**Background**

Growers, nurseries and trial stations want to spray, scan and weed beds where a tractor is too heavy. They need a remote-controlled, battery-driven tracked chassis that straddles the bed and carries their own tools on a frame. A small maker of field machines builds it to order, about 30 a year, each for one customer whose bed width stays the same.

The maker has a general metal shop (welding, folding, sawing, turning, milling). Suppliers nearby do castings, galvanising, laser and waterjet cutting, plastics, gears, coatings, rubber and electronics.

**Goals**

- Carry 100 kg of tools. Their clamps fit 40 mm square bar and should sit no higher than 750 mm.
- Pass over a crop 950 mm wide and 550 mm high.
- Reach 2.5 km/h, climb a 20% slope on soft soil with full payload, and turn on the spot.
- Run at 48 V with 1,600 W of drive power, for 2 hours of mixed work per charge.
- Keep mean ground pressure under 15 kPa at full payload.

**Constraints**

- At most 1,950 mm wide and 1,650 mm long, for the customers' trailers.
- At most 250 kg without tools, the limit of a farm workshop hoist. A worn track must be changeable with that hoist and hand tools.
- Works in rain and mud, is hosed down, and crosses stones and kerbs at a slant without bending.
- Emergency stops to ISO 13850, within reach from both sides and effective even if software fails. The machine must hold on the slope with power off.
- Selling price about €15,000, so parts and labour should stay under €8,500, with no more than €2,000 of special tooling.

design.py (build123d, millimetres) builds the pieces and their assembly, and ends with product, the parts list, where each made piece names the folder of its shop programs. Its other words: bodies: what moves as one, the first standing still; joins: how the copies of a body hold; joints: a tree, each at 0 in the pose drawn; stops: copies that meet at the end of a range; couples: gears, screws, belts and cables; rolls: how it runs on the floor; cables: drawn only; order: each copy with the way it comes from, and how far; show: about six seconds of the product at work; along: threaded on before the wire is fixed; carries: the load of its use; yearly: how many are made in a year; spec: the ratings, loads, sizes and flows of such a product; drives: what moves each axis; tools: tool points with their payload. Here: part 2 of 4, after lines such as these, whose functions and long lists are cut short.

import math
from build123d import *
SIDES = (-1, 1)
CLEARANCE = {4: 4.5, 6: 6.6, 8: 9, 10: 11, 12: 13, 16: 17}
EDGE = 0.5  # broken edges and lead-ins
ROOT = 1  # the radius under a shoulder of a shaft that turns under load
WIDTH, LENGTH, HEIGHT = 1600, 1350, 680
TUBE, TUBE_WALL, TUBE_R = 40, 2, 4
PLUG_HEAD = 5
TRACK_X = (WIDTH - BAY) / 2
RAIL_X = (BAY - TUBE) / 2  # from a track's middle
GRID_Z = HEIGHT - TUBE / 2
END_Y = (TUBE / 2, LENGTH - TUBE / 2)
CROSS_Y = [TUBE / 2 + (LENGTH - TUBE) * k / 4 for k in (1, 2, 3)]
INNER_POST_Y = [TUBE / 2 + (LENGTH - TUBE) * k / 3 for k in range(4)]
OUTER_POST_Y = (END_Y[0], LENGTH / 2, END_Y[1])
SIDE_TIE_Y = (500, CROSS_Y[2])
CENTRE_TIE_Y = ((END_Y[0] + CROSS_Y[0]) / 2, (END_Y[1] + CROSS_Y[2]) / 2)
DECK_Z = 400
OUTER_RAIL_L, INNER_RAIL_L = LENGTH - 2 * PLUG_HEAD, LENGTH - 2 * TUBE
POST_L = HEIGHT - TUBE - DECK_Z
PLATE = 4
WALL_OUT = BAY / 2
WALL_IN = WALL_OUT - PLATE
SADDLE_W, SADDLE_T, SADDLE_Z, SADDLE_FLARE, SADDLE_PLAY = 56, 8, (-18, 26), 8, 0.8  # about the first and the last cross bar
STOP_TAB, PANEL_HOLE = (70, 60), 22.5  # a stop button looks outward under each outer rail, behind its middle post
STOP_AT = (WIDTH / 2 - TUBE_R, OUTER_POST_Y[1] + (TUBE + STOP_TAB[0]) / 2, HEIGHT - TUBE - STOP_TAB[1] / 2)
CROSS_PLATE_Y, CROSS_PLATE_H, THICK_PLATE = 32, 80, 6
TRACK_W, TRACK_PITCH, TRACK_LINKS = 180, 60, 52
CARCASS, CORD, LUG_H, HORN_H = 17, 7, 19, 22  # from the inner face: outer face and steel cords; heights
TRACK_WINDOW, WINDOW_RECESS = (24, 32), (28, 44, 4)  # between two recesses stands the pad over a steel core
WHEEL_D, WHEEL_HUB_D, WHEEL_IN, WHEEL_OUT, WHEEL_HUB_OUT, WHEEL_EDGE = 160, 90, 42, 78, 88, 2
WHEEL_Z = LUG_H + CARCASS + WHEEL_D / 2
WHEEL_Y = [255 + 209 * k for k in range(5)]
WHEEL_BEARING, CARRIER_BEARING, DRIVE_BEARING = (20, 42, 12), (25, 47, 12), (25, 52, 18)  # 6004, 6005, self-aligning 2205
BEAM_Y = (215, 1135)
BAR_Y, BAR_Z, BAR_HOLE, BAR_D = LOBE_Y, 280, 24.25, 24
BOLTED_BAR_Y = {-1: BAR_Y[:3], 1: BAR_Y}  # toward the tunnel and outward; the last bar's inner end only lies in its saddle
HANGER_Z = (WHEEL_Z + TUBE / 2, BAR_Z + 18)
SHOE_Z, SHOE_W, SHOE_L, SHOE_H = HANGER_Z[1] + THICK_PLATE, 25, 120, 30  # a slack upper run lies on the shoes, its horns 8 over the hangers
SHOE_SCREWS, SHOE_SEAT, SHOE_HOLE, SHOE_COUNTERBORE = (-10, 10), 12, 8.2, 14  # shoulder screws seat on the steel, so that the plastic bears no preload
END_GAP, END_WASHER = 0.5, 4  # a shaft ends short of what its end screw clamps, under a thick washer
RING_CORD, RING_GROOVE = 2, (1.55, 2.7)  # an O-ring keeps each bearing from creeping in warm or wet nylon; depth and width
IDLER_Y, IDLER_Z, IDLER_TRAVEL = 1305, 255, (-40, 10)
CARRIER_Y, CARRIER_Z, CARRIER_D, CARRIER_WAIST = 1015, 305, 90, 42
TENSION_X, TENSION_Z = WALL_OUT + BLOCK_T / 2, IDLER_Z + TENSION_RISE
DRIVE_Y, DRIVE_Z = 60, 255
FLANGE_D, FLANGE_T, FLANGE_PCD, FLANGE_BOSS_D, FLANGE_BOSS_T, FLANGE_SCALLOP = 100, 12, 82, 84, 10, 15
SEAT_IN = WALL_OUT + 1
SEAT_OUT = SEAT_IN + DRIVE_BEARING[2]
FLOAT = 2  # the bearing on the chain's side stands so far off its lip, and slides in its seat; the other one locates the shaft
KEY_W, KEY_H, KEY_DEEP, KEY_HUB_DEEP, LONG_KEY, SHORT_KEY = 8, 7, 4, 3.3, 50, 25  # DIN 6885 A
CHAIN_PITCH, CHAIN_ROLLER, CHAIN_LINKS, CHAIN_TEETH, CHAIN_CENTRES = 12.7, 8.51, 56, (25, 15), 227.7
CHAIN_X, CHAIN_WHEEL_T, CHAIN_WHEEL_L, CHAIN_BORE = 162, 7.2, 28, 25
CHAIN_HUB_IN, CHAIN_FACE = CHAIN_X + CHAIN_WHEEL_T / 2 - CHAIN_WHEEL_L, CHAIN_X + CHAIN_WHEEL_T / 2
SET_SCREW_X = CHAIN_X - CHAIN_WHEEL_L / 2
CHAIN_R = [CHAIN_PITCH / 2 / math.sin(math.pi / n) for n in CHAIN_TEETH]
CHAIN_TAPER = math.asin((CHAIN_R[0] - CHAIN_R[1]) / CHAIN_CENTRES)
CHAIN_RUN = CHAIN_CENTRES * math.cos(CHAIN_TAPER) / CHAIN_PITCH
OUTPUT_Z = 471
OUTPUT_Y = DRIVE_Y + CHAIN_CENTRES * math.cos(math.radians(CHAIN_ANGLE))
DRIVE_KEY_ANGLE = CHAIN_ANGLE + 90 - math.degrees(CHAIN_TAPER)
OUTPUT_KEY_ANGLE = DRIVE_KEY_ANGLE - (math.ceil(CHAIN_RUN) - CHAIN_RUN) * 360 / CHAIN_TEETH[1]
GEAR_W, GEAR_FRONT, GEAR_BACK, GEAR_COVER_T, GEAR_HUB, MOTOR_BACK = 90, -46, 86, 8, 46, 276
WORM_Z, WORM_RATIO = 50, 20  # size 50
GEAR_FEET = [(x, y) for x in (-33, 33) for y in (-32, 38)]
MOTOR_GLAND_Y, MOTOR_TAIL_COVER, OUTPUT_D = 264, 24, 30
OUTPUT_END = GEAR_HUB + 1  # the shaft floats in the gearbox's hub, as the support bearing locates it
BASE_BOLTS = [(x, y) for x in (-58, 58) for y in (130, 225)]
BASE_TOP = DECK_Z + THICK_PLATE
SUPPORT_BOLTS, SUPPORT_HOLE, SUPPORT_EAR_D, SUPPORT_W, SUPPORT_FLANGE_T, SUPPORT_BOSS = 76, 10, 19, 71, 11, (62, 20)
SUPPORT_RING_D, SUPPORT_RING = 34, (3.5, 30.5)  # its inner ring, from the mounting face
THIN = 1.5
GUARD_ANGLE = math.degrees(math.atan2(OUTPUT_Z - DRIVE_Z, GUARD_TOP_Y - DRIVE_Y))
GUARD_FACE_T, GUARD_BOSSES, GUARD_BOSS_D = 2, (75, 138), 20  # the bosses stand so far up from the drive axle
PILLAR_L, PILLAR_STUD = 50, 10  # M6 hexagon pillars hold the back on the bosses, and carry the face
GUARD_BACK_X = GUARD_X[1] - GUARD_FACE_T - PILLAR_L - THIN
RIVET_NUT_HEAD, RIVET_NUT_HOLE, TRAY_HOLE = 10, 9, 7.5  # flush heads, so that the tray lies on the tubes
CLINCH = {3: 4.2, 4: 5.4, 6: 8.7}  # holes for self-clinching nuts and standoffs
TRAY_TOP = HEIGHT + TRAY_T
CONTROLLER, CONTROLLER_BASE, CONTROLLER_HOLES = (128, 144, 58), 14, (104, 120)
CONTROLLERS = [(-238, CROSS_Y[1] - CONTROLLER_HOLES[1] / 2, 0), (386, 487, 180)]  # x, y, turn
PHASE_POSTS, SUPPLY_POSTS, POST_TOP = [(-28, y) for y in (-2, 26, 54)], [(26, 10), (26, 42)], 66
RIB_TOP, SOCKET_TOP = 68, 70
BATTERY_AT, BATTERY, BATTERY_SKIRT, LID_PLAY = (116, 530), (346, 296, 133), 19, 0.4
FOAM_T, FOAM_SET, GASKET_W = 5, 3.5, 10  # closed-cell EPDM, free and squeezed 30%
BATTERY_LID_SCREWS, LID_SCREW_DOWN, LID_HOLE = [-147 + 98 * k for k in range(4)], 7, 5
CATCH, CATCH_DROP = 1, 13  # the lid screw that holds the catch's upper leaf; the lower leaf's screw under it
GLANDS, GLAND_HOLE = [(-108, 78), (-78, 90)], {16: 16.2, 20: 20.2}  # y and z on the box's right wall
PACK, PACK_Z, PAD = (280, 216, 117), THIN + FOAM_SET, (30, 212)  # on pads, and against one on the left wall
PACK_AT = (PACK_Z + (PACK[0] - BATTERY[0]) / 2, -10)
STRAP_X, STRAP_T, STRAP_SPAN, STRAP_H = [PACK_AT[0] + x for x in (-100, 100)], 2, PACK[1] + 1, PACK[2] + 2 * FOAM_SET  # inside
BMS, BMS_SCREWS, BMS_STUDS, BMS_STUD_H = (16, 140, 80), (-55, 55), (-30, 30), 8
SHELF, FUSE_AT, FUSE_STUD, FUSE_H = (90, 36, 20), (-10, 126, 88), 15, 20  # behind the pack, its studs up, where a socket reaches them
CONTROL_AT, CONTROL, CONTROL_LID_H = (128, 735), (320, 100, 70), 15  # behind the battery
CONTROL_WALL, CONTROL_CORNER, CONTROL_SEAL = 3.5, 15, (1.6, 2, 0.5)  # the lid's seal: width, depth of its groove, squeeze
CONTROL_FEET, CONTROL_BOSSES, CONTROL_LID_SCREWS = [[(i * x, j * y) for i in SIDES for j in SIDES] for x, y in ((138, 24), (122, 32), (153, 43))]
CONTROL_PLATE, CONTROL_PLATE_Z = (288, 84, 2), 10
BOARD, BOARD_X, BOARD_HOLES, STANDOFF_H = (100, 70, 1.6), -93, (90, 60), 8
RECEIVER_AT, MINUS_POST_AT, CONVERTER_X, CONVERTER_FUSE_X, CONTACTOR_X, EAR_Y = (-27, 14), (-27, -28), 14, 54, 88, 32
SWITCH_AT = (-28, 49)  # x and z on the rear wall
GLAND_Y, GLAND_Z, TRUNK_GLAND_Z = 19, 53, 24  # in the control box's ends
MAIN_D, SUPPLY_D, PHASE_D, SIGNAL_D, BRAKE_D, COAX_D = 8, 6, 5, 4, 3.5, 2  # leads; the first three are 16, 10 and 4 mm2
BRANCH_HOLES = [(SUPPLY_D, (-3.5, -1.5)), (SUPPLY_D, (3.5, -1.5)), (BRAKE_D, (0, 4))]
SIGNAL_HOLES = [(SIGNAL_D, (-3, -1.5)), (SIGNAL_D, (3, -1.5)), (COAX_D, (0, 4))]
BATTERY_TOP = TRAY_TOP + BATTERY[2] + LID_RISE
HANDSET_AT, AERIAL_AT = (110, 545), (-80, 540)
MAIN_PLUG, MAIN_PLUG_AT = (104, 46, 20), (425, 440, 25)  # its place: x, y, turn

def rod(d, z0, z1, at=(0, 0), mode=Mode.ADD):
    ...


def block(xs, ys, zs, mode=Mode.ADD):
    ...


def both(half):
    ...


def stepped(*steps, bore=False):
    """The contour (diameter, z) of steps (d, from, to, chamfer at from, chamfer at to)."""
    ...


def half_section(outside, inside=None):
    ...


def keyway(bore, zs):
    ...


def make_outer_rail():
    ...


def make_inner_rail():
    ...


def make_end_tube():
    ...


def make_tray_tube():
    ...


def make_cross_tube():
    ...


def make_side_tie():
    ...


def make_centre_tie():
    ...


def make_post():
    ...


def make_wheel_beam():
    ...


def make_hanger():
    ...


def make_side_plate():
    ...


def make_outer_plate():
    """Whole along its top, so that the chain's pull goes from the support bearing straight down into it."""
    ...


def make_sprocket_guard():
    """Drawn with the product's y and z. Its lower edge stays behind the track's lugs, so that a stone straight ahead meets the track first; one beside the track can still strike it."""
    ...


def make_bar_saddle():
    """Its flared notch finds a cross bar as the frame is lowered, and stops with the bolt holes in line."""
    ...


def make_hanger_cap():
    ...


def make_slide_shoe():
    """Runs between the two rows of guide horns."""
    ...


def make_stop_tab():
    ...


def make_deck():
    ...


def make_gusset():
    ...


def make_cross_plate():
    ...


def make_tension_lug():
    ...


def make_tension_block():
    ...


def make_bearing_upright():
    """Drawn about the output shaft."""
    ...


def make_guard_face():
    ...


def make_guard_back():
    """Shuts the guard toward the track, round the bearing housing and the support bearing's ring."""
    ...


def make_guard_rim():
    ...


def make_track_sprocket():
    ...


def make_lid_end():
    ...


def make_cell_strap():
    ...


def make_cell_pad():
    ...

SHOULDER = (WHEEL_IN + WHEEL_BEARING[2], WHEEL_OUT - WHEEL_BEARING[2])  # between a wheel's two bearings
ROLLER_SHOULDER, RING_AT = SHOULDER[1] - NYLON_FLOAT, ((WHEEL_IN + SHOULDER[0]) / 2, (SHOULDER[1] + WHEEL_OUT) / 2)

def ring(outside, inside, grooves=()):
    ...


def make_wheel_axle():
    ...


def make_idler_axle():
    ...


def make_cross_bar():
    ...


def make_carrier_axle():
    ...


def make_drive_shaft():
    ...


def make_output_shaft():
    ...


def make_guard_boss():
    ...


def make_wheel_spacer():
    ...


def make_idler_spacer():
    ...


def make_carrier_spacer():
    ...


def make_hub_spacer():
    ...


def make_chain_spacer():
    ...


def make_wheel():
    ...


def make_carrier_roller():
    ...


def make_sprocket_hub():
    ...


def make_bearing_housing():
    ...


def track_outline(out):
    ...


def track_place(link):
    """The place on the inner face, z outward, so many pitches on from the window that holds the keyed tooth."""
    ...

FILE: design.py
def make_track():
    edge = TRACK_W / 2 - 0.5
    foot = [(15, -30), (44, -24), (58, -16), (edge, -11), (edge, 26), (58, 22), (44, 14), (15, 9)]
    crown = [(18, -18), (44, -12), (56, -4), (79, 1), (79, 14), (56, 10), (44, 2), (18, -4)]
    with BuildPart(mode=Mode.PRIVATE) as lug:
        for outline, z in ((foot, CARCASS - 7), (crown, CARCASS + LUG_H + 1)):
            with BuildSketch(Plane.XY.offset(z)):
                Polygon(*outline, align=None)
        loft(ruled=True)
    with BuildPart(mode=Mode.PRIVATE) as horn:
        for size, z in (((24, 26), 3), ((12, 10), -HORN_H)):
            with BuildSketch(Plane.XY.offset(z)):
                with Locations((16 + size[0] / 2, 0)):
                    Rectangle(*size)
        loft(ruled=True)
    other_lug, other_horn = lug.part.mirror(Plane.YZ), horn.part.mirror(Plane.YZ)
    links = range(TRACK_LINKS)
    with BuildPart() as track:
        extrude(track_outline(CARCASS), amount=TRACK_W / 2, both=True)
        extrude(track_outline(0), amount=TRACK_W / 2, both=True, mode=Mode.SUBTRACT)
        with Locations(*[track_place(k) for k in links]):
            Box(*TRACK_WINDOW, 3 * CARCASS, mode=Mode.SUBTRACT)
        with Locations(*[track_place(k) * Pos(0, 0, CARCASS) for k in links]):
            Box(*WINDOW_RECESS[:2], 2 * WINDOW_RECESS[2], mode=Mode.SUBTRACT)
        add([part.moved(track_place(k + shift)) for k in links for part, shift in ((lug.part, 0.25), (other_lug, 0.75), (horn.part, 0.5), (other_horn, 0.5))])
        extrude(track_outline(CARCASS + LUG_H), amount=TRACK_W, both=True, mode=Mode.INTERSECT)
    return track.part


def chain_links():
    """Where each link's middle lies, with the large sprocket at the origin and the small one on +x."""
    (r1, r2), (n1, n2), a, run = CHAIN_R, CHAIN_TEETH, CHAIN_TAPER, CHAIN_RUN
    wrap, pins = n2 * (0.5 - a / math.pi), []
    for s in range(CHAIN_LINKS):
        if s < run:
            pins.append(Vector(r1 * math.sin(a), r1 * math.cos(a)) + Vector(math.cos(a), -math.sin(a)) * s * CHAIN_PITCH)
        elif s < run + wrap:
            pins.append(Vector(CHAIN_CENTRES, 0) + Vector(0, r2).rotate(Axis.Z, -math.degrees(a) - (s - run) * 360 / n2))
        elif s < 2 * run + wrap:
            pins.append(Vector(CHAIN_CENTRES + r2 * math.sin(a), -r2 * math.cos(a)) - Vector(math.cos(a), math.sin(a)) * (s - run - wrap) * CHAIN_PITCH)
        else:
            pins.append(Vector(0, -r1).rotate(Axis.Z, math.degrees(a) - (s - 2 * run - wrap) * 360 / n1))
    return [Location((p + q) / 2, (0, 0, math.degrees(math.atan2(q.Y - p.Y, q.X - p.X)))) for p, q in zip(pins, pins[1:] + pins[:1])]


def chain_plates(z0, z1):
    with BuildSketch(Plane.XY.offset(z0), mode=Mode.PRIVATE) as plate:
        SlotCenterToCenter(CHAIN_PITCH, 11.8)
        with GridLocations(0, 9.4 + CHAIN_PITCH, 1, 2):
            Circle(CHAIN_PITCH / 2, mode=Mode.SUBTRACT)
    extrude(plate.sketch, amount=z1 - z0)
    mirror(about=Plane.XY)


def make_chain():
    with BuildPart() as inner:
        chain_plates(3.875, 5.65)
        for s in SIDES:
            rod(CHAIN_ROLLER, -3.875, 3.875, (s * CHAIN_PITCH / 2, 0))
            rod(4.6, -6, 6, (s * CHAIN_PITCH / 2, 0), Mode.SUBTRACT)
    with BuildPart() as outer:
        chain_plates(5.7, 7.25)
        for s in SIDES:
            rod(4.45, -8.5, 8.5, (s * CHAIN_PITCH / 2, 0))
    return Part(Compound([(inner, outer)[k % 2].part.solid().moved(place) for k, place in enumerate(chain_links())]).wrapped)


def chain_wheel(teeth, tips, hub):
    seat, flank = 0.505 * CHAIN_ROLLER, 0.12 * CHAIN_ROLLER * (teeth + 2)
    t, p = math.radians(70 - 45 / teeth), CHAIN_PITCH / 2 / math.sin(math.pi / teeth)
    end = (p - seat * math.cos(t), seat * math.sin(t))
    fx, fy = p - (seat + flank) * math.cos(t), (seat + flank) * math.sin(t)
    far = math.hypot(fx, fy)
    r = min(tips / 2 + 0.3, far + 0.98 * flank)
    turn = math.atan2(fy, fx) - math.acos((far**2 + r**2 - flank**2) / (2 * far * r))
    tip = (r * math.cos(turn), r * math.sin(turn))
    a = (math.atan2(end[1] - fy, end[0] - fx) + math.atan2(tip[1] - fy, tip[0] - fx)) / 2
    on = (fx + flank * math.cos(a), fy + flank * math.sin(a))
    face, back, root = CHAIN_WHEEL_T / 2, CHAIN_WHEEL_L - CHAIN_WHEEL_T / 2, tips - CHAIN_PITCH
    with BuildPart() as wheel:
        revolve(half_section([(root, -face), (tips, 1.65 - face), (tips, face - 1.65), (root, face), (hub, face), (hub, back)], stepped((CHAIN_BORE, -face, back, EDGE, EDGE), bore=True)), Axis.Z)
        with BuildSketch(mode=Mode.PRIVATE) as gap:
            with BuildLine():
                ThreePointArc(end, (p - seat, 0), (end[0], -end[1]))
                ThreePointArc((end[0], -end[1]), (on[0], -on[1]), (tip[0], -tip[1]))
                Polyline((tip[0], -tip[1]), (r + 1, -tip[1]), (r + 1, tip[1]), tip)
                ThreePointArc(tip, on, end)
            make_face()
        with BuildSketch(Plane.XY.offset(-face)):
            with PolarLocations(0, teeth):
                add(gap.sketch)
        extrude(amount=CHAIN_WHEEL_T, mode=Mode.SUBTRACT)
        keyway(CHAIN_BORE, (-face, back))
        with Locations(Plane((0, 0, CHAIN_X - SET_SCREW_X), (0, 1, 0), (1, 0, 0))):
            rod(6, 0, hub, mode=Mode.SUBTRACT)
    return wheel.part


CHAIN_HUBS = (70, 45)


def make_axle_sprocket():
    return chain_wheel(CHAIN_TEETH[0], 106.7, CHAIN_HUBS[0])


def make_motor_sprocket():
    return chain_wheel(CHAIN_TEETH[1], 66.2, CHAIN_HUBS[1])


# ---------------------------------------------------------------- bought: gearmotor

WORM_AXIS = Plane((0, 0, WORM_Z), (1, 0, 0), (0, 1, 0))  # its z is the gearmotor's y
WHEEL_AXIS = Plane.YZ
GEAR_TOP, GEAR_FOOT, MOTOR_TOP = WORM_Z + 40, BASE_TOP - OUTPUT_Z, WORM_Z + GEAR_W / 2
COVER_SCREWS = [(s * x, y) for s in SIDES for x, y in ((34, -29), (12, 94))]  # from the worm's axis, y downward
WORM_BEARINGS, WORM_SEAL = ((-46, -34), (34, 46)), (49, 56)  # 6004
HUB_BEARINGS, HUB_SEALS = ((-35, -20), (20, 35)), ((-44, -37), (37, 44))  # 6008
MOTOR_BEARINGS, STACK, BRAKE = ((87, 98), (212, 223)), (112, 194), (223, 255)


def make_gearbox_case():
    bell = WORM_Z - GEAR_W / 2
    with BuildPart() as case:
        with BuildSketch(Plane.YZ):
            Polygon((GEAR_FRONT, GEAR_FOOT), (50, GEAR_FOOT), (50, -20), (70, bell), (GEAR_BACK, bell), (GEAR_BACK, GEAR_TOP), (GEAR_FRONT, GEAR_TOP), align=None)
        extrude(amount=GEAR_W / 2, both=True)
        fillet(case.edges().filter_by(Axis.Y).group_by(Axis.Z)[-1], 3)
        for s in SIDES:
            block(sorted((s * 24, s * GEAR_W)), (-38, 42), (GEAR_FOOT + 17, -39), Mode.SUBTRACT)
        with Locations(WHEEL_AXIS):
            rod(84, -17, 17, mode=Mode.SUBTRACT)
            rod(68, *both(GEAR_W), mode=Mode.SUBTRACT)
        with Locations(WORM_AXIS):
            rod(42, GEAR_FRONT, 58, mode=Mode.SUBTRACT)
            rod(66, 58, GEAR_BACK, mode=Mode.SUBTRACT)
        for at in GEAR_FEET:
            rod(6, GEAR_FOOT, GEAR_FOOT + 14, at, Mode.SUBTRACT)
    return case.part


def make_gearbox_cover():
    with BuildPart() as cover:
        with BuildSketch(WORM_AXIS.offset(GEAR_FRONT)):
            with Locations((0, WORM_Z - GEAR_TOP)):
                RectangleRounded(GEAR_W, GEAR_W, 3, align=(Align.CENTER, Align.MIN))
                RectangleRounded(46, 145, 3, align=(Align.CENTER, Align.MIN))
        extrude(amount=-GEAR_COVER_T)
        with Locations(WORM_AXIS):
            with Locations(*COVER_SCREWS):
                rod(17, GEAR_FRONT - GEAR_COVER_T, GEAR_FRONT - 3, mode=Mode.SUBTRACT)
    return cover.part


def make_gearbox_screws():
    with BuildPart() as heads:
        with Locations(WORM_AXIS):
            with Locations(*COVER_SCREWS):
                rod(15, GEAR_FRONT - 4.5, GEAR_FRONT - 3)
                rod(10, GEAR_FRONT - 10.5, GEAR_FRONT - 4.5)
        with BuildSketch(WORM_AXIS.offset(GEAR_FRONT - 10.5)):
            with Locations(*COVER_SCREWS):
                RegularPolygon(2.5, 6, major_radius=False)
        extrude(amount=3.3, mode=Mode.SUBTRACT)
    return heads.part


def make_gearbox_plate():
    with BuildPart() as plate:
        with BuildSketch(Plane.XY.offset(GEAR_TOP)):
            with Locations((0, GEAR_FRONT + 58)):
                RectangleRounded(82, 112, 3)
                with GridLocations(66, 96, 2, 2):
                    Circle(3, mode=Mode.SUBTRACT)
        extrude(amount=1)
    return plate.part


def rings(*sets):
    """Plain rings: axis, bore, outside, spans."""
    with BuildPart() as part:
        for axis, bore, d, spans in sets:
            with Locations(axis):
                for span in spans:
                    rod(d, *span)
                    rod(bore, *span, mode=Mode.SUBTRACT)
    return part.part


def make_gearbox_bearings():
    return rings((WORM_AXIS, 20.06, 42, WORM_BEARINGS), (WHEEL_AXIS, 40.06, 68, HUB_BEARINGS))


def make_gearbox_seals():
    return rings((WORM_AXIS, 20, 42, [WORM_SEAL]), (WHEEL_AXIS, 40, 68, HUB_SEALS))


def make_worm():
    with BuildPart() as worm:
        with Locations(WORM_AXIS):
            rod(20, WORM_BEARINGS[0][0] + 1, GEAR_BACK)
            rod(23, WORM_BEARINGS[0][1] + 0.1, WORM_BEARINGS[1][0] - 0.1)
            rod(28, 62, GEAR_BACK)
    return worm.part


def make_worm_wheel():
    with BuildPart() as wheel:
        rod(40, *both(GEAR_HUB))
        rod(46, *both(HUB_BEARINGS[1][0] - 0.1))
        rod(76, -11, 11)
        rod(CHAIN_BORE, *both(GEAR_HUB), mode=Mode.SUBTRACT)
        keyway(CHAIN_BORE, both(GEAR_HUB))
    return wheel.part


def make_motor_housing():
    with BuildPart() as housing:
        with BuildSketch(WORM_AXIS.offset(GEAR_BACK)):
            RectangleRounded(GEAR_W, GEAR_W, 5)
        extrude(amount=12)
        with BuildSketch(WORM_AXIS.offset(MOTOR_BACK - MOTOR_TAIL_COVER)) as tail:
            Rectangle(GEAR_W, GEAR_W)
            chamfer(tail.vertices(), 8)
        extrude(amount=MOTOR_TAIL_COVER)
        with BuildSketch(WORM_AXIS.offset(GEAR_BACK + 12)) as ribbed:
            Rectangle(GEAR_W, GEAR_W)
            chamfer(ribbed.vertices(), 9)
            with PolarLocations(GEAR_W / 2, 4):
                with Locations(*[(0, v) for v in (-28, -19, 19, 28)]):
                    Rectangle(7, 4, mode=Mode.SUBTRACT)
        extrude(amount=MOTOR_BACK - MOTOR_TAIL_COVER - GEAR_BACK - 12)
        rod(16, MOTOR_TOP - 1, MOTOR_TOP + 10, (0, MOTOR_GLAND_Y))
        with Locations(WORM_AXIS):
            rod(35, GEAR_BACK, BRAKE[0], mode=Mode.SUBTRACT)
            rod(80, MOTOR_BEARINGS[0][1], MOTOR_BEARINGS[1][0], mode=Mode.SUBTRACT)
            rod(80, BRAKE[0], MOTOR_BACK - 3, mode=Mode.SUBTRACT)
    return housing.part


def make_motor_stator():
    with BuildPart() as stator:
        with BuildSketch(WORM_AXIS.offset(STACK[0])):
            Circle(40)
            Circle(22.5, mode=Mode.SUBTRACT)
            with PolarLocations(29.5, 12):
                Rectangle(10, 7, mode=Mode.SUBTRACT)
        extrude(amount=STACK[1] - STACK[0])
    return stator.part


def make_motor_winding():
    with BuildPart() as winding:
        add(rings((WORM_AXIS, 48, 72, [(STACK[0] - 10, STACK[0]), (STACK[1], STACK[1] + 10)])))
        with BuildSketch(WORM_AXIS.offset(STACK[0])):
            with PolarLocations(29.5, 12):
                Rectangle(9.4, 6.4)
        extrude(amount=STACK[1] - STACK[0])
    return winding.part


def make_motor_rotor():
    with BuildPart() as rotor:
        with Locations(WORM_AXIS):
            rod(15, GEAR_BACK, BRAKE[1])
            rod(19, MOTOR_BEARINGS[0][1] + 0.1, MOTOR_BEARINGS[1][0] - 0.1)
            rod(44, *STACK)
            rod(60, BRAKE[0] + 4.2, BRAKE[0] + 8.8)  # the brake's friction disc
    return rotor.part


def make_motor_bearings():
    return rings((WORM_AXIS, 15.06, 35, MOTOR_BEARINGS))


def make_hall_board():
    return rings((WORM_AXIS, 38, 72, [(MOTOR_BEARINGS[1][0] - 1.6, MOTOR_BEARINGS[1][0])]))


def make_motor_brake():
    with BuildPart() as brake:
        add(rings((WORM_AXIS, 20, 76, [BRAKE])))
        with Locations(WORM_AXIS):
            rod(62, BRAKE[0] + 4, BRAKE[0] + 9, mode=Mode.SUBTRACT)
    return brake.part


def make_support_housing():
    """With the insert's outer ring, which swivels in it, and its balls and seals."""
    with BuildPart() as housing:
        with BuildSketch():
            flank = [(SUPPORT_BOSS[0] / 2 - 7, 25), (SUPPORT_EAR_D / 2 - 2, SUPPORT_BOLTS / 2 + 6)]
            half = [(x, -y) for x, y in flank[::-1]] + flank
            Polygon(*half, *[(-x, y) for x, y in half[::-1]], align=None)
            Circle(SUPPORT_W / 2)
            with GridLocations(0, SUPPORT_BOLTS, 1, 2):
                Circle(SUPPORT_EAR_D / 2)
                Circle(SUPPORT_HOLE / 2, mode=Mode.SUBTRACT)
        extrude(amount=SUPPORT_FLANGE_T)
        rod(SUPPORT_BOSS[0], 0, SUPPORT_BOSS[1])
        chamfer(housing.edges().group_by(Axis.Z)[-1], 2)
        rod(46, 0, SUPPORT_RING[0] + EDGE, mode=Mode.SUBTRACT)
        rod(SUPPORT_RING_D + 0.1, 0, SUPPORT_BOSS[1], mode=Mode.SUBTRACT)
    return housing.part


def make_support_ring():
    return ring(stepped((SUPPORT_RING_D, *SUPPORT_RING, EDGE, EDGE)), stepped((CHAIN_BORE, *SUPPORT_RING, ROOT, ROOT), bore=True))


# ---------------------------------------------------------------- bought: electrics

def rounded_slab(size, r, z0, z1, at=(0, 0), mode=Mode.ADD):
    with BuildSketch(Plane.XY.offset(z0), mode=Mode.PRIVATE) as outline:
        with Locations(at):
            RectangleRounded(*size, r)
    extrude(outline.sketch, amount=z1 - z0, mode=mode)


def make_controller_base():
    with BuildPart() as base:
        rounded_slab(CONTROLLER[:2], 3, 0, CONTROLLER_BASE)
        for s in SIDES:
            block(both(CONTROLLER[0]), sorted((s * (CONTROLLER[1] / 2 - 1.5), s * CONTROLLER[1])), (5, 9), Mode.SUBTRACT)
        with GridLocations(*CONTROLLER_HOLES, 2, 2):
            rod(CLEARANCE[6], 0, CONTROLLER_BASE, mode=Mode.SUBTRACT)
    return base.part


def make_controller_case():
    with BuildPart() as case:
        with BuildSketch(Plane.XY.offset(CONTROLLER_BASE)) as outline:
            Rectangle(CONTROLLER[0] - 4, CONTROLLER[1] - 4)
            with GridLocations(CONTROLLER_HOLES[0] + 20, CONTROLLER_HOLES[1] + 20, 2, 2):
                RectangleRounded(38, 38, 9, mode=Mode.SUBTRACT)
        extrude(amount=CONTROLLER[2] - CONTROLLER_BASE)
        chamfer(case.edges().group_by(Axis.Z)[-1], 2)
        block((-34, 34), (-68, -48), (CONTROLLER[2] - 2, SOCKET_TOP))  # keyed signal socket
        for y in (-16, 12, 40, 66):
            block((-42, -13), (y - 1.5, y + 1.5), (CONTROLLER[2] - 2, RIB_TOP))
    return case.part


def make_controller_posts():
    with BuildPart() as posts:
        with Locations(*PHASE_POSTS, *SUPPLY_POSTS):
            rod(16, CONTROLLER[2], POST_TOP - 4)
        with BuildSketch(Plane.XY.offset(POST_TOP - 4)):
            with Locations(*PHASE_POSTS, *SUPPLY_POSTS):
                RegularPolygon(5, 6, major_radius=False)
        extrude(amount=4)
    return posts.part


def make_cell_pack():
    with BuildPart() as pack:
        rounded_slab(PACK[:2], 3, 0, PACK[2])
        block((-70, 70), (-12, 12), (PACK[2], PACK[2] + 7))  # its handle
        block((-55, 55), (-12, 12), (PACK[2], PACK[2] + 5), Mode.SUBTRACT)
    return pack.part


def make_protection_board():
    with BuildPart() as board:
        Box(*BMS)
        with Locations(*[(-BMS[0] / 2, 0, z) for z in range(-32, 17, 8)]):
            Box(4, BMS[1], 3, mode=Mode.SUBTRACT)
        with Locations(*[Plane((BMS[0] / 2, y, 0), z_dir=(1, 0, 0)) for y in BMS_SCREWS]):
            Hole(4 / 2, 9)
        for y in BMS_STUDS:
            rod(6, BMS[2] / 2, BMS[2] / 2 + BMS_STUD_H, (0, y))
    return board.part


def control_room():
    """The inside of the control box, clear of the corners that take the lid's screws."""
    with BuildSketch(mode=Mode.PRIVATE) as room:
        Rectangle(CONTROL[0] - 2 * CONTROL_WALL, CONTROL[1] - 2 * CONTROL_WALL)
        with GridLocations(*CONTROL[:2], 2, 2):
            RectangleRounded(2 * CONTROL_CORNER, 2 * CONTROL_CORNER, 6, mode=Mode.SUBTRACT)
    return room.sketch


def control_seal_line():
    with BuildSketch(mode=Mode.PRIVATE) as line:
        for side, mode in ((1, Mode.ADD), (-1, Mode.SUBTRACT)):
            offset(control_room(), (CONTROL_WALL + side * CONTROL_SEAL[0]) / 2, mode=mode)
    return line.sketch


def make_control_box():
    """All its fixings are blind inserts."""
    with BuildPart() as box:
        rounded_slab(CONTROL[:2], 6, 0, CONTROL[2])
        extrude(control_room().moved(Pos(0, 0, CONTROL_WALL)), amount=CONTROL[2], mode=Mode.SUBTRACT)
        for places, zs in ((CONTROL_FEET, (0, 8)), (CONTROL_BOSSES, (CONTROL_PLATE_Z - 8, CONTROL_PLATE_Z))):
            for at in places:
                rod(10, CONTROL_WALL, CONTROL_PLATE_Z, at)
                rod(4, *zs, at, Mode.SUBTRACT)
        for at in CONTROL_LID_SCREWS:
            rod(4, CONTROL[2] - 13, CONTROL[2], at, Mode.SUBTRACT)
        with Locations(Plane.YZ):
            for y in both(GLAND_Y):
                rod(GLAND_HOLE[20], *both(CONTROL[0]), (y, GLAND_Z), Mode.SUBTRACT)
                rod(GLAND_HOLE[16], 0, CONTROL[0], (y, TRUNK_GLAND_Z), Mode.SUBTRACT)
        with Locations(Plane.XZ):
            rod(PANEL_HOLE, -CONTROL[1], 0, SWITCH_AT, Mode.SUBTRACT)
    return box.part


CONTROL_LID_SEAT = 9


def make_control_lid():
    with BuildPart() as lid:
        rounded_slab(CONTROL[:2], 6, 0, CONTROL_LID_H)
        fillet(lid.edges().group_by(Axis.Z)[-1], 2)
        extrude(control_room(), amount=CONTROL_LID_H - 3, mode=Mode.SUBTRACT)
        extrude(control_seal_line(), amount=CONTROL_SEAL[1], mode=Mode.SUBTRACT)
        with Locations(*[(*at, CONTROL_LID_H) for at in CONTROL_LID_SCREWS]):
            CounterBoreHole(CLEARANCE[4] / 2, 4, CONTROL_LID_H - CONTROL_LID_SEAT)
    return lid.part


def make_control_seal():
    with BuildPart() as seal:
        extrude(control_seal_line(), amount=sum(CONTROL_SEAL[1:]))
    return seal.part


def eared_body(width, height):
    with BuildPart() as part:
        rounded_slab((16, 2 * EAR_Y + 12), 4, 0, 3)
        rounded_slab((width, 2 * EAR_Y - 12), 3, 0, height)
        for s in SIDES:
            rod(CLEARANCE[4], 0, 3, (0, s * EAR_Y), Mode.SUBTRACT)
    return part.part


def make_converter():
    with BuildPart() as converter:
        add(eared_body(48, 24))
        with Locations((0, 0, 24)):
            with GridLocations(6, 0, 7, 1):
                Box(3, 2 * EAR_Y, 8, mode=Mode.SUBTRACT)
    return converter.part


def make_contactor():
    with BuildPart() as contactor:
        add(eared_body(40, 12))
        rod(38, 12, 44)
        for s in SIDES:
            rod(6, 44, 54, (0, s * 10))
    return contactor.part


def make_fuse_holder():
    with BuildPart() as holder:
        add(eared_body(24, 14))
        block((-6, 6), (-9, 9), (14, 19))
        for s in SIDES:
            rod(5, 14, FUSE_H, (0, s * FUSE_STUD))
    return holder.part


def make_minus_post():
    with BuildPart() as post:
        hexagon(17, 12)
        rod(6, 12, 24)
        shank(4, 5)
    return post.part


def make_receiver():
    with BuildPart() as receiver:
        rounded_slab((26, 44), 3, 0, 13)
    return receiver.part


def make_aerial():
    with BuildPart() as aerial:
        rounded_slab((14, 150), 4, 0, 10)
        fillet(aerial.edges().group_by(Axis.Z)[-1], 3)
    return aerial.part


def make_stub_aerial():
    with BuildPart() as aerial:
        rod(30, 0, 8)
        fillet(aerial.edges().group_by(Axis.Z)[-1], 3)
        rod(10, 8, 34)
        fillet(aerial.edges().group_by(Axis.Z)[-1], 4)
    return aerial.part


def make_main_switch():
    with BuildPart() as switch:
        rod(40, -34, -CONTROL_WALL)
        rod(22, -CONTROL_WALL, 10)
        rod(14, -8, 10, mode=Mode.SUBTRACT)
        for s in SIDES:
            rod(6, -42, -34, (s * 11, 0))
    return switch.part


def make_main_switch_key():
    with BuildPart() as key:
        rod(14, -8, 16)
        rounded_slab((40, 10), 4, 16, 30)
    return key.part


def make_panel_nut():
    with BuildPart() as nut:
        rod(29, 0, 6)
        with PolarLocations(29 / 2, 12):
            rod(3, 0, 6, mode=Mode.SUBTRACT)
        rod(22, 0, 6, mode=Mode.SUBTRACT)
    return nut.part


STOP_RISE, STOP_TRAVEL, STOP_DEEP = 39, 5, 42


def make_stop_body():
    with BuildPart() as body:
        rod(29.5, 0, 11)
        rod(22, -16, 0)
        rod(20, 8 - STOP_DEEP, -16)
        rod(9, -STOP_DEEP, 8 - STOP_DEEP)
        rod(18.3, 5, 11, mode=Mode.SUBTRACT)
    return body.part


def make_stop_head():
    with BuildPart() as head:
        rod(40, STOP_RISE - 19, STOP_RISE)
        fillet(head.edges().group_by(Axis.Z)[-1], 9)
        rod(18, 5 + STOP_TRAVEL, STOP_RISE - 19)
    return head.part


def mated_plugs(length, width, height):
    with BuildPart() as plugs:
        rounded_slab((length, width), 2, 0, height)
        block(both(length / 5), both(width), (height - 2, height), Mode.SUBTRACT)
        block(both(0.5), both(width), (height - 3, height), Mode.SUBTRACT)
        with GridLocations(0.62 * length, width / 2, 2, 2):
            rod(4, height - 4, height, mode=Mode.SUBTRACT)
    return plugs.part


def make_main_plug():
    return mated_plugs(*MAIN_PLUG)


def make_lead_plug():
    with BuildPart() as plug:
        block((-7, 7), (-14, 14), (0, 10))
        block((-2, 2), (-10, 6), (10, 12))
        block((-5, 5), (-14, -6), (2, 8), Mode.SUBTRACT)
    return plug.part


def tie_saddle(d, rise):
    with BuildPart() as saddle:
        rounded_slab((20, 20), 2, 0, 3)
        with Locations(Plane((0, 0, rise), z_dir=(1, 0, 0))):
            rod(d + 4, -2.4, 2.4)
            rod(d + 1.5, -2.4, 2.4, mode=Mode.SUBTRACT)
    return saddle.part


def make_loom_saddle():
    return tie_saddle(LOOM_D, LOOM_Z - HEIGHT)


def make_lead_saddle():
    return tie_saddle(SIGNAL_D, LEAD_RISE)


def make_lid_catch():
    # its two leaves are drawn shut, as one piece
    with BuildPart() as catch:
        rounded_slab((26, 25), 2, 0, 1.5, (0, -CATCH_DROP / 2))
        rounded_slab((26, 8), 2, -THIN - LID_PLAY, 0, (0, -CATCH_DROP))
        with Locations(Plane((0, -CATCH_DROP / 2, 2), z_dir=(1, 0, 0))):
            rod(4, -19, 19)
        for y in (0, -CATCH_DROP):
            rod(CLEARANCE[4], -4, 4, (0, y), Mode.SUBTRACT)
    return catch.part


HANDSET = [(0, 126, 132, 30), (10, 152, 156, 36), (28, 172, 172, 36), (44, 170, 168, 34), (54, 158, 154, 30)]  # z, width, length, corner
HANDSET_TOP, STICKS = HANDSET[-1][0], [(s * 52, -20) for s in SIDES]


def make_handset():
    with BuildPart() as handset:
        for z, w, d, r in HANDSET:
            with BuildSketch(Plane.XY.offset(z)):
                RectangleRounded(w, d, r)
        loft()
        z, w, d, r = HANDSET[2]
        with BuildSketch(Plane.XY.offset(z)):  # the seam between its two shells
            Rectangle(w + 4, d + 4)
            RectangleRounded(w - 1.5, d - 1.5, r - 0.75, mode=Mode.SUBTRACT)
        extrude(amount=0.4, both=True, mode=Mode.SUBTRACT)
        with BuildSketch(Plane.XZ.offset(70)):
            with Locations((0, 36)):
                RectangleRounded(50, 26, 8)
        extrude(amount=52)
        rounded_slab((32, 22), 6, 47, 50, (0, -106), Mode.SUBTRACT)
        for at in STICKS:
            rod(48, HANDSET_TOP - 5, HANDSET_TOP + 1, at, Mode.SUBTRACT)
            rod(26, HANDSET_TOP - 5, HANDSET_TOP - 1, at)
    return handset.part


def make_handset_sticks():
    with BuildPart() as sticks:
        for at in STICKS:
            rod(4, HANDSET_TOP - 1, HANDSET_TOP + 8, at)
            rod(8, HANDSET_TOP + 8, HANDSET_TOP + 24, at)
    return sticks.part


def make_handset_keys():
    with BuildPart() as keys:
        rounded_slab((40, 26), 2, HANDSET_TOP, HANDSET_TOP + 2, (0, 0))
        for x, y in ((-41, 55), (41, 55), (-17, 36), (17, 36)):
            rod(9, HANDSET_TOP, HANDSET_TOP + 4, (x, y))
    return keys.part


def make_handset_switches():
    """A toggle on each shoulder; the right one is the radio's stop."""
    with BuildPart() as switches:
        with Locations(*[Plane((s * 72, -75, 21), z_dir=(s * 0.6, -0.8, 0)) for s in SIDES]):
            rod(11, -6, 5)
            rod(3.5, 5, 20)
        add(make_handset(), mode=Mode.SUBTRACT)
    return switches.part


def make_handset_handle():
    with BuildPart() as handle:
        with BuildLine() as wire:
            FilletPolyline((-46, -74, 14), (-46, -132, 14), (46, -132, 14), (46, -74, 14), radius=12)
        with BuildSketch(Plane(wire.line @ 0, z_dir=wire.line % 0)):
            Circle(2.5)
        sweep()
        add(make_handset(), mode=Mode.SUBTRACT)
    return handle.part


# ---------------------------------------------------------------- bought: standard parts

HEXAGON = {8: (13, 5.3, 6.8), 10: (16, 6.4, 8.4), 12: (18, 7.5, 10.8), 16: (24, 10, 14.8)}  # across flats, head, nut
COUNTERSINK_M6 = 13.44  # ISO 10642


def hexagon(across, height):
    with BuildSketch(mode=Mode.PRIVATE) as outline:
        RegularPolygon(across / 2, 6, major_radius=False)
    extrude(outline.sketch, amount=height)
    revolve(half_section(stepped((1.16 * across, 0, height, 0.08 * across, 0.08 * across))), Axis.Z, mode=Mode.INTERSECT)


def shank(d, length):
    revolve(half_section(stepped((d, -length, 0, min(0.6, 0.12 * d), 0))), Axis.Z)

def key_socket(across, top, depth):
    with BuildSketch(Plane.XY.offset(top), mode=Mode.PRIVATE) as outline:
        RegularPolygon(across / 2, 6, major_radius=False)
    extrude(outline.sketch, amount=-depth, mode=Mode.SUBTRACT)


def make_hex_bolt(d, length):
    with BuildPart() as bolt:
        hexagon(*HEXAGON[d][:2])
        shank(d, length)
    return bolt.part


def make_nut(d):
    with BuildPart() as nut:
        hexagon(HEXAGON[d][0], HEXAGON[d][2])
        rod(d, 0, 2 * d, mode=Mode.SUBTRACT)
    return nut.part


def make_lock_nut():
    """M12."""
    plain, collar, high = HEXAGON[12][2], 16.9, 14.4
    with BuildPart() as nut:
        add(make_nut(12))
        revolve(half_section(stepped((collar, plain, high, 0, 0.075 * collar)), stepped((12, plain, high, 0, 0))), Axis.Z)
    return nut.part


def make_weld_nut():
    with BuildPart() as nut:
        hexagon(14, 6.5)
        rod(8, 0, 6.5, mode=Mode.SUBTRACT)
    return nut.part


def make_pillar():
    with BuildPart() as pillar:
        hexagon(10, PILLAR_L)
        shank(6, PILLAR_STUD)
        rod(6, PILLAR_L - 12, PILLAR_L, mode=Mode.SUBTRACT)
    return pillar.part


def make_cap_screw(d, length):
    head, key = {3: (5.5, 2.5), 4: (7, 3), 6: (10, 5), 8: (13, 6), 10: (16, 8)}[d]
    with BuildPart() as screw:
        revolve(half_section(stepped((head, 0, d, 0, d / 12))), Axis.Z)
        shank(d, length)
        key_socket(key, d, 0.55 * d)
    return screw.part


def make_shoulder_screw():
    with BuildPart() as screw:
        revolve(half_section(stepped((8, -SHOE_SEAT, 0, 0, 0), (13, 0, 5.5, 0, EDGE))), Axis.Z)
        shank(6, SHOE_SEAT + 11)
        key_socket(4, 5.5, 3.3)
    return screw.part


def make_button_screw(d, length):
    head, high, key = {4: (7.6, 2.2, 2.5), 6: (10.5, 3.3, 4)}[d]
    with BuildPart() as screw:
        rod(head, 0, high)
        fillet(screw.edges().group_by(Axis.Z)[-1], 0.8 * high)
        shank(d, length)
        key_socket(key, high, 0.6 * high)
    return screw.part


def make_countersunk_screw(length):
    with BuildPart() as screw:
        shank(6, length)
        revolve(half_section([(6, (6 - COUNTERSINK_M6) / 2), (COUNTERSINK_M6, 0)]), Axis.Z)
        key_socket(4, 0, 2.6)
    return screw.part


def make_set_screw(length):
    with BuildPart() as screw:
        shank(6, length)
        key_socket(3, 0, 3)
    return screw.part


def make_washer(bore, d, thickness):
    with BuildPart() as washer:
        rod(d, 0, thickness)
        rod(bore, 0, thickness, mode=Mode.SUBTRACT)
    return washer.part


def race(bore, d):
    return bore + 0.32 * (d - bore)


def make_inner_ring(bore, d, width):
    return ring(stepped((race(bore, d), 0, width, 0, 0)), stepped((bore, 0, width, 0.6, 0.6), bore=True))


def make_outer_ring(bore, d, width):
    """With its balls and both seals, which lie under the faces."""
    land, gap = d - 0.25 * (d - bore), race(bore, d) + 0.1
    return ring(stepped((d, 0, width, 0.6, 0.6)), [(land, 0), (land, 0.3), (gap, 0.3), (gap, width - 0.3), (land, width - 0.3), (land, width)])


def ball_track(play):
    # the drive bearing's two rows of balls, as one plain ring
    bore, d, width = DRIVE_BEARING
    return rings((Plane.XY, race(bore, d) - 3 + 2 * play, d - 8, [(4 + play, width - 4 - play)]))


def make_drive_inner_ring():
    bore, d, width = DRIVE_BEARING
    with BuildPart() as inner:
        revolve(half_section(stepped((race(bore, d), 0, width, 0, 0)), stepped((bore, 0, width, ROOT, ROOT), bore=True)), Axis.Z)
        add(ball_track(0), mode=Mode.SUBTRACT)
    return inner.part


def make_drive_outer_ring():
    with BuildPart() as outer:
        add(make_outer_ring(*DRIVE_BEARING))
        add(ball_track(0.05))
    return outer.part


def make_o_ring(bore):
    with BuildPart() as o_ring:
        Torus((bore + RING_CORD) / 2, RING_CORD / 2)
    return o_ring.part


def make_key(length):
    with BuildPart() as key:
        with BuildSketch():
            SlotOverall(length, KEY_W)
        extrude(amount=KEY_H)
        chamfer(key.edges().group_by(Axis.Z)[0] + key.edges().group_by(Axis.Z)[-1], 0.3)
    return key.part


def make_rivet_nut():
    return ring([(8.9, -13), (8.9, (8.9 - RIVET_NUT_HEAD) / 2), (RIVET_NUT_HEAD, 0)], [(6, -13), (6, 0)])


def make_clinch_nut(d):
    body, high = {4: (7.9, 2), 6: (11, 4)}[d]
    with BuildPart() as nut:
        rod(body, 0, high)
        rod(CLINCH[d], -0.9, 0)
        rod(d, -0.9, high, mode=Mode.SUBTRACT)
    return nut.part


def make_standoff():
    return make_washer(3, CLINCH[3], STANDOFF_H)


def make_tube_plug():
    with BuildPart() as plug:
        rounded_slab((TUBE, TUBE), TUBE_R, 0, PLUG_HEAD)
        fillet(plug.edges().group_by(Axis.Z)[-1], 2)
        inside = TUBE - 2 * TUBE_WALL
        rounded_slab((inside - 2.4, inside - 2.4), 1, -13, 0)
        for k in range(4):
            rounded_slab((inside, inside), TUBE_R - TUBE_WALL, -3 * k - 3, -3 * k - 2)
        rounded_slab((inside - 5.6, inside - 5.6), 0.5, -13, 0, mode=Mode.SUBTRACT)
    return plug.part


def make_gland():
    with BuildPart() as gland:
        hexagon(19, 3.5)
        revolve(half_section([(16, -8), (16, 0), (15.2, 0), (15.2, 5.5), (21.2, 5.5), (21.2, 20), (15.2, 25)]), Axis.Z)
        rod(8, -8, 25, mode=Mode.SUBTRACT)
    return gland.part


def make_multiple_gland(holes):
    with BuildPart() as gland:
        hexagon(24, 4)
        revolve(half_section([(20, -10), (20, 0), (19, 0), (19, 6), (25, 6), (25, 21), (19, 27)]), Axis.Z)
        for d, at in holes:
            rod(d, -10, 27, at, Mode.SUBTRACT)
    return gland.part


def make_gland_nut(d):
    across, high = {16: (22, 5), 20: (26, 6)}[d]
    with BuildPart() as nut:
        hexagon(across, high)
        rod(d, 0, high, mode=Mode.SUBTRACT)
    return nut.part


# ---------------------------------------------------------------- places

X, Y, Z = Vector(1, 0, 0), Vector(0, 1, 0), Vector(0, 0, 1)


def on(x, y, z, up=Z, along=None):
    """A place whose z looks up."""
    return Plane(origin=(x, y, z), x_dir=along, z_dir=up).location


def axial(s, way, out, y, z, angle=0, up=None):
    """A place on a cross axis of track s, out from its middle toward way; its x stands at angle from +y."""
    return on(s * TRACK_X + way * out, y, z, X * (up or way), (0, math.cos(math.radians(angle)), math.sin(math.radians(angle))))


def keyed(d):
    """A key's place in its seat, from a place on the shaft's axis."""
    return on(d / 2 - KEY_DEEP, 0, 0, X, Z)


def around(d):
    return [Location((0, 0, 0), (0, 0, a)) * Location((d / 2, 0, 0)) for a in (45, 135, 225, 315)]


def drive(s, out, way=None, up=None):
    return axial(s, way or s, out, DRIVE_Y, DRIVE_Z, DRIVE_KEY_ANGLE, up)


def output(s, out, way=None, up=None):
    return axial(s, way or s, out, OUTPUT_Y, OUTPUT_Z, OUTPUT_KEY_ANGLE, up)


def support(s, out):
    return axial(s, s, out, OUTPUT_Y, OUTPUT_Z)


def guard(s, out, up=None):
    return axial(s, s, out, DRIVE_Y, DRIVE_Z, GUARD_ANGLE, up)


def in_battery(x, y, z, up=Z, along=None):
    return on(BATTERY_AT[0] + x, BATTERY_AT[1] + y, TRAY_TOP + z, up, X if up == Z else along)


def in_control(x, y, z, up=Z, along=None):
    return on(CONTROL_AT[0] + x, CONTROL_AT[1] + y, TRAY_TOP + z, up, X if up == Z else along)


def headings(points):
    runs = [(b - a).normalized() for a, b in zip(points, points[1:])]
    return [(a + b).normalized() for a, b in zip(runs[:1] + runs, runs + runs[-1:])]


PAIRS = [(s, w) for s in SIDES for w in SIDES]  # track, and side of it
POSTS = [(-1, y) for y in INNER_POST_Y] + [(1, y) for y in OUTER_POST_Y]
STATIONS = [(y, WHEEL_Z) for y in WHEEL_Y] + [(IDLER_Y, IDLER_Z)]
WHEELS = [(s, w, y, z) for s in SIDES for y, z in STATIONS for w in SIDES]
WHEEL_SEATS = [axial(s, w, out, y, z) for s, w, y, z in WHEELS for out in (WHEEL_IN, SHOULDER[1])]
ROAD_WHEELS = [p for p in WHEELS if p[2] != IDLER_Y]
SIDE_BOLTS = [(s, w, y, z) for s, w in PAIRS for y, z in [(y, BAR_Z) for y in BOLTED_BAR_Y[s * w]] + [(CARRIER_Y, CARRIER_Z)]]
HANGERS = [Location((s * TRACK_X, y, 0)) for s in SIDES for y in BAR_Y]
DRIVE_SEATS = [drive(s, SEAT_IN - FLOAT * (w == s), w) for s, w in PAIRS]
FLANGE_BOLTS = [(s, w, turn) for s, w in PAIRS for turn in around(FLANGE_PCD)]
GEARMOTORS = [Location((s * TRACK_X, OUTPUT_Y, OUTPUT_Z)) for s in SIDES]
SHAFT_ENDS = [place for s in SIDES for place in (drive(s, SEAT_OUT, -s), drive(s, CHAIN_FACE), output(s, OUTPUT_END, -s), output(s, CHAIN_FACE))]
BASE_BOLT_PLACES = [Location((s * TRACK_X + x, y, 0)) for s in SIDES for x, y in BASE_BOLTS]
CONTROLLER_PLACES = [Location((x, y, TRAY_TOP), (0, 0, turn)) for x, y, turn in CONTROLLERS]
FUSE_PLACE = in_battery(*FUSE_AT) * Rot(0, 0, -90)
PADS = [place for x in STRAP_X for place in (in_battery(x, PACK_AT[1], THIN), in_battery(x, PACK_AT[1], THIN + STRAP_H - FOAM_T))]
PADS += [in_battery(THIN - BATTERY[0] / 2, PACK_AT[1], PACK_Z + PACK[2] / 2, X, Z)]
HANDSET_PLACE = Location((*HANDSET_AT, BATTERY_TOP))
STOP_PLACES = [on(s * STOP_AT[0], *STOP_AT[1:], X * s) for s in SIDES]
SWITCH_PLACE = in_control(SWITCH_AT[0], CONTROL[1] / 2, SWITCH_AT[1], Y, X)
SIGNAL_GLANDS, BRANCH_GLANDS = [[in_control(s * CONTROL[0] / 2, y, GLAND_Z, X * s, Y * s) for s in SIDES] for y in both(GLAND_Y)]
BATTERY_GLANDS = [in_battery(BATTERY[0] / 2, y, z, X) for y, z in GLANDS]
TRUNK_GLANDS = [in_control(CONTROL[0] / 2, y, TRUNK_GLAND_Z, X, Y) for y in both(GLAND_Y)]
LID_FIXINGS = [in_battery(x, s * BATTERY[1] / 2, BATTERY[2] - LID_SCREW_DOWN, Y * s, X * -s) for s in SIDES for x in BATTERY_LID_SCREWS]
LID_FIXINGS += [LID_FIXINGS[CATCH] * Pos(0, -CATCH_DROP, 0)]
LOOM_D, LOOM_Z = 15, HEIGHT + 12  # spiral wrap; its middle where it lies in a saddle on the grid
LOOMS = [[(-399, 685, 785), (-470, 722, 776), (-526, 754, 742), (-572, 752, 705), (-598, 722, LOOM_Z), (-618, 680, 692), (-644, 612, 696), (-680, 558, 703), (-714, 524, 722), (-735, 468, 748), (-724, 418, 730), (-706, 402, 680), (-694, 400, 625)],
         [(520, 507, 737), (578, 528, 735), (612, 585, 745), (622, 648, 756), (625, 688, 730), (634, 681, 682), (662, 628, 662), (700, 566, 666), (718, 524, 688), (722, 500, LOOM_Z), (725, 476, 687), (722, 448, 660), (707, 421, 628)]]
SADDLES = [on(*loom[n][:2], HEIGHT, Z, (way.X, way.Y, 0)) for loom, n in zip(LOOMS, (4, 9)) for way in [headings([Vector(p) for p in loom])[n]]]
LEAD_RISE = 6  # each stop button's lead is tied under the inner rail and behind the second tray tube
LEAD_SADDLES = [place for s, x in zip(SIDES, (430, 525)) for place in (on(s * (TRACK_X - RAIL_X), 718, HEIGHT - TUBE, -Z, X), on(s * x, CROSS_Y[1] + TUBE / 2, GRID_Z, Y, X))]
SET_SCREW_L = (16, 6)
SET_SCREW_TIP = CHAIN_BORE / 2 - KEY_DEEP + KEY_H
FLIP = Rot(180, 0, 0)

if __name__ == "__main__":
    outer_rail, inner_rail, end_tube, tray_tube = make_outer_rail(), make_inner_rail(), make_end_tube(), make_tray_tube()
    side_tie, centre_tie, post, tube_plug = make_side_tie(), make_centre_tie(), make_post(), make_tube_plug()
    deck, side_plate, gusset, cross_plate, lug, boss = make_deck(), make_side_plate(), make_gusset(), make_cross_plate(), make_tension_lug(), make_guard_boss()
    outer_plate, bar_saddle, stop_tab, cap, shoe, shoe_screw = make_outer_plate(), make_bar_saddle(), make_stop_tab(), make_hanger_cap(), make_slide_shoe(), make_shoulder_screw()
    track, beam, hanger, bar, axle = make_track(), make_wheel_beam(), make_hanger(), make_cross_bar(), make_wheel_axle()
    wheel, wheel_spacer, wheel_inner, wheel_outer = make_wheel(), make_wheel_spacer(), make_inner_ring(*WHEEL_BEARING), make_outer_ring(*WHEEL_BEARING)
    idler_axle, idler_spacer, slider = make_idler_axle(), make_idler_spacer(), make_tension_block()
    roller, roller_axle, roller_inner, roller_outer = make_carrier_roller(), make_carrier_axle(), make_inner_ring(*CARRIER_BEARING), make_outer_ring(*CARRIER_BEARING)
    wheel_ring, roller_ring, roller_spacer = make_o_ring(41), make_o_ring(46), make_carrier_spacer()
    drive_shaft, hub, sprocket, hub_spacer, chain_spacer = make_drive_shaft(), make_sprocket_hub(), make_track_sprocket(), make_hub_spacer(), make_chain_spacer()
    flange, drive_inner, drive_outer = make_bearing_housing(), make_drive_inner_ring(), make_drive_outer_ring()
    chain, axle_sprocket, motor_sprocket = make_chain(), make_axle_sprocket(), make_motor_sprocket()
    output_shaft, upright, support_housing, support_ring = make_output_shaft(), make_bearing_upright(), make_support_housing(), make_support_ring()
    guard_back, guard_face, guard_rim, pillar = make_guard_back(), make_guard_face(), make_guard_rim(), make_pillar()
    sprocket_guard, sprocket_guard_bolt = make_sprocket_guard(), make_hex_bolt(8, 16)
    case, cover, cover_screws, top_plate = make_gearbox_case(), make_gearbox_cover(), make_gearbox_screws(), make_gearbox_plate()
    gear_bearings, seals, worm, worm_wheel = make_gearbox_bearings(), make_gearbox_seals(), make_worm(), make_worm_wheel()
    motor, stator, winding, rotor = make_motor_housing(), make_motor_stator(), make_motor_winding(), make_motor_rotor()
    motor_bearings, hall_board, brake = make_motor_bearings(), make_hall_board(), make_motor_brake()
    controller_base, controller_case, controller_posts = make_controller_base(), make_controller_case(), make_controller_posts()
    long_key, short_key, lead_plug, loom_saddle, lead_saddle = make_key(LONG_KEY), make_key(SHORT_KEY), make_lead_plug(), make_loom_saddle(), make_lead_saddle()
    gland, signal_gland, branch_gland, gland_nut, large_gland_nut = make_gland(), make_multiple_gland(SIGNAL_HOLES), make_multiple_gland(BRANCH_HOLES), make_gland_nut(16), make_gland_nut(20)
    lid_end, strap, pad, fuse_holder, stop_body, stop_head = make_lid_end(), make_cell_strap(), make_cell_pad(), make_fuse_holder(), make_stop_body(), make_stop_head()
    rivet_nut, clinch_m6, clinch_m4, standoff, panel_nut = make_rivet_nut(), make_clinch_nut(6), make_clinch_nut(4), make_standoff(), make_panel_nut()
    side_bolt, idler_bolt, tension_screw, stud = make_hex_bolt(16, 35), make_hex_bolt(12, 60), make_hex_bolt(12, 90), make_hex_bolt(10, 80)
    bolt_m8, foot_screw = make_hex_bolt(8, 20), make_countersunk_screw(16)
    cap_m8, flange_screw, sprocket_screw = make_cap_screw(8, 20), make_cap_screw(8, 25), make_cap_screw(10, 25)
    controller_screw, long_screw, control_screw, box_screw, board_screw = make_cap_screw(6, 20), make_cap_screw(6, 30), make_cap_screw(4, 10), make_cap_screw(4, 20), make_cap_screw(3, 6)
    tray_screw, battery_screw, short_screw, lid_screw = make_button_screw(6, 16), make_button_screw(6, 12), make_button_screw(6, 10), make_button_screw(4, 8)
    long_set_screw, short_set_screw = make_set_screw(SET_SCREW_L[0]), make_set_screw(SET_SCREW_L[1])
    weld_nut, nut_m10, lock_nut = make_weld_nut(), make_nut(10), make_lock_nut()
    washer_m8, washer_m12, washer_m16 = make_washer(8.4, 16, 1.6), make_washer(13, 24, 2.5), make_washer(17, 30, 3)
    wheel_washer, end_washer = make_washer(8.4, 23, END_WASHER), make_washer(8.4, 32, END_WASHER)
    assembly = Compound(children=[
        *[Location((s * TRACK_X, 0, DECK_Z - PLATE)) * deck for s in SIDES],  # Deck
        *[on(s * (TRACK_X - WALL_IN - PLATE / 2) - PLATE / 2, 0, 0, X, Y) * side_plate for s in SIDES],  # Side plate
        *[on(s * (TRACK_X + WALL_IN + PLATE / 2) - PLATE / 2, 0, 0, X, Y) * outer_plate for s in SIDES],  # Outer plate
        *[on(s * TRACK_X + w * (WALL_IN - SADDLE_T / 2) - SADDLE_T / 2, y, BAR_Z, X, Y) * bar_saddle for s, w in PAIRS for y in (BAR_Y[0], BAR_Y[-1])],  # Bar saddle
        *[on(s * TRACK_X + w * WALL_IN, y + w * PLATE / 2, DECK_Z - PLATE, Y * -w, X * -w) * gusset for s, w in PAIRS for y in (PLATE / 2, LENGTH - PLATE / 2)],  # Gusset
        *[on(s * TRACK_X, CROSS_PLATE_Y + THICK_PLATE, DECK_Z, -Y, X) * cross_plate for s in SIDES],  # Cross plate
        *[on(s * TRACK_X + w * WALL_OUT, LENGTH - THICK_PLATE * (w > 0), TENSION_Z, Y * w, X * w) * lug for s, w in PAIRS],  # Tension lug
        *[on(s * (STOP_AT[0] - PLATE / 2) - PLATE / 2, *STOP_AT[1:], X, Y) * stop_tab for s in SIDES],  # Stop tab
        *[guard(s, 0) * Pos(x, 0, 0) * boss for s in SIDES for x in GUARD_BOSSES],  # Guard boss
        *[guard(s, GUARD_BACK_X + THIN * (s < 0), 1) * guard_back for s in SIDES],  # Guard back
        *[guard(s, GUARD_BACK_X + THIN) * Pos(x, 0, 0) * pillar for s in SIDES for x in GUARD_BOSSES],  # Guard pillar
        *[on(s * (TRACK_X + w * RAIL_X), y, DECK_Z + POST_L / 2, -Y, Z) * post for s in SIDES for w, y in POSTS],  # Post
        *[on(s * (TRACK_X + RAIL_X), LENGTH / 2, GRID_Z, Z, Y) * outer_rail for s in SIDES],  # Outer rail
        *[on(s * (TRACK_X - RAIL_X), LENGTH / 2, GRID_Z, Z, Y) * inner_rail for s in SIDES],  # Inner rail
        *[Location((0, y, GRID_Z)) * end_tube for y in END_Y],  # End tube
        *[Location((0, y, GRID_Z)) * tray_tube for y in CROSS_Y[:2]],  # Tray tube
        Location((0, CROSS_Y[2], GRID_Z)) * make_cross_tube(),  # Cross tube-1
        *[Location((s * TRACK_X, y, GRID_Z)) * side_tie for s in SIDES for y in SIDE_TIE_Y],  # Side tie
        *[on(0, y, GRID_Z, Z, Y) * centre_tie for y in CENTRE_TIE_Y],  # Centre tie
        *[on(s * (TRACK_X + RAIL_X), LENGTH / 2 + e * OUTER_RAIL_L / 2, GRID_Z, Y * e, X) * tube_plug for s, e in PAIRS],  # Tube plug
        *[Location((s * TRACK_X, 0, 0)) * track for s in SIDES],  # Track
        *[axial(s, 1, 0, sum(BEAM_Y) / 2, WHEEL_Z) * beam for s in SIDES],  # Wheel beam
        *[axial(s, 1, 0, y, sum(HANGER_Z) / 2, 90) * hanger for s in SIDES for y in BAR_Y],  # Hanger
        *[place * Pos(0, 0, HANGER_Z[1]) * cap for place in HANGERS],  # Hanger cap
        *[place * Pos(0, 0, SHOE_Z) * shoe for place in HANGERS],  # Slide shoe
        *[place * Pos(0, y, SHOE_Z + SHOE_SEAT) * shoe_screw for place in HANGERS for y in SHOE_SCREWS],  # Shoe screw
        *[axial(s, 1, 0, y, BAR_Z) * bar for s in SIDES for y in BAR_Y],  # Cross bar
        *[axial(s, 1, 0, y, WHEEL_Z) * axle for s in SIDES for y in WHEEL_Y],  # Wheel axle
        *[axial(s, w, 0, y, z) * wheel for s, w, y, z in WHEELS],  # Wheel
        *[axial(s, w, out, y, z) * wheel_ring for s, w, y, z in WHEELS for out in RING_AT],  # Wheel O-ring
        *[place * wheel_inner for place in WHEEL_SEATS],  # Wheel bearing inner
        *[place * wheel_outer for place in WHEEL_SEATS],  # Wheel bearing outer
        *[axial(s, w, SHOULDER[0], y, z) * wheel_spacer for s, w, y, z in WHEELS],  # Wheel spacer
        *[axial(s, w, WHEEL_OUT, y, z) * wheel_washer for s, w, y, z in ROAD_WHEELS],  # Wheel washer
        *[axial(s, w, WHEEL_OUT + END_WASHER, y, z) * cap_m8 for s, w, y, z in ROAD_WHEELS],  # Wheel screw
        *[axial(s, w, WALL_OUT, y, z) * washer_m16 for s, w, y, z in SIDE_BOLTS],  # Side washer
        *[axial(s, w, WALL_OUT + 3, y, z) * side_bolt for s, w, y, z in SIDE_BOLTS],  # Side bolt
        *[axial(s, 1, 0, CARRIER_Y, CARRIER_Z) * roller_axle for s in SIDES],  # Carrier axle
        *[axial(s, 1, 0, CARRIER_Y, CARRIER_Z) * roller for s in SIDES],  # Carrier roller
        *[axial(s, w, SHOULDER[1], CARRIER_Y, CARRIER_Z) * roller_inner for s, w in PAIRS],  # Carrier bearing inner
        *[axial(s, w, SHOULDER[1], CARRIER_Y, CARRIER_Z) * roller_outer for s, w in PAIRS],  # Carrier bearing outer
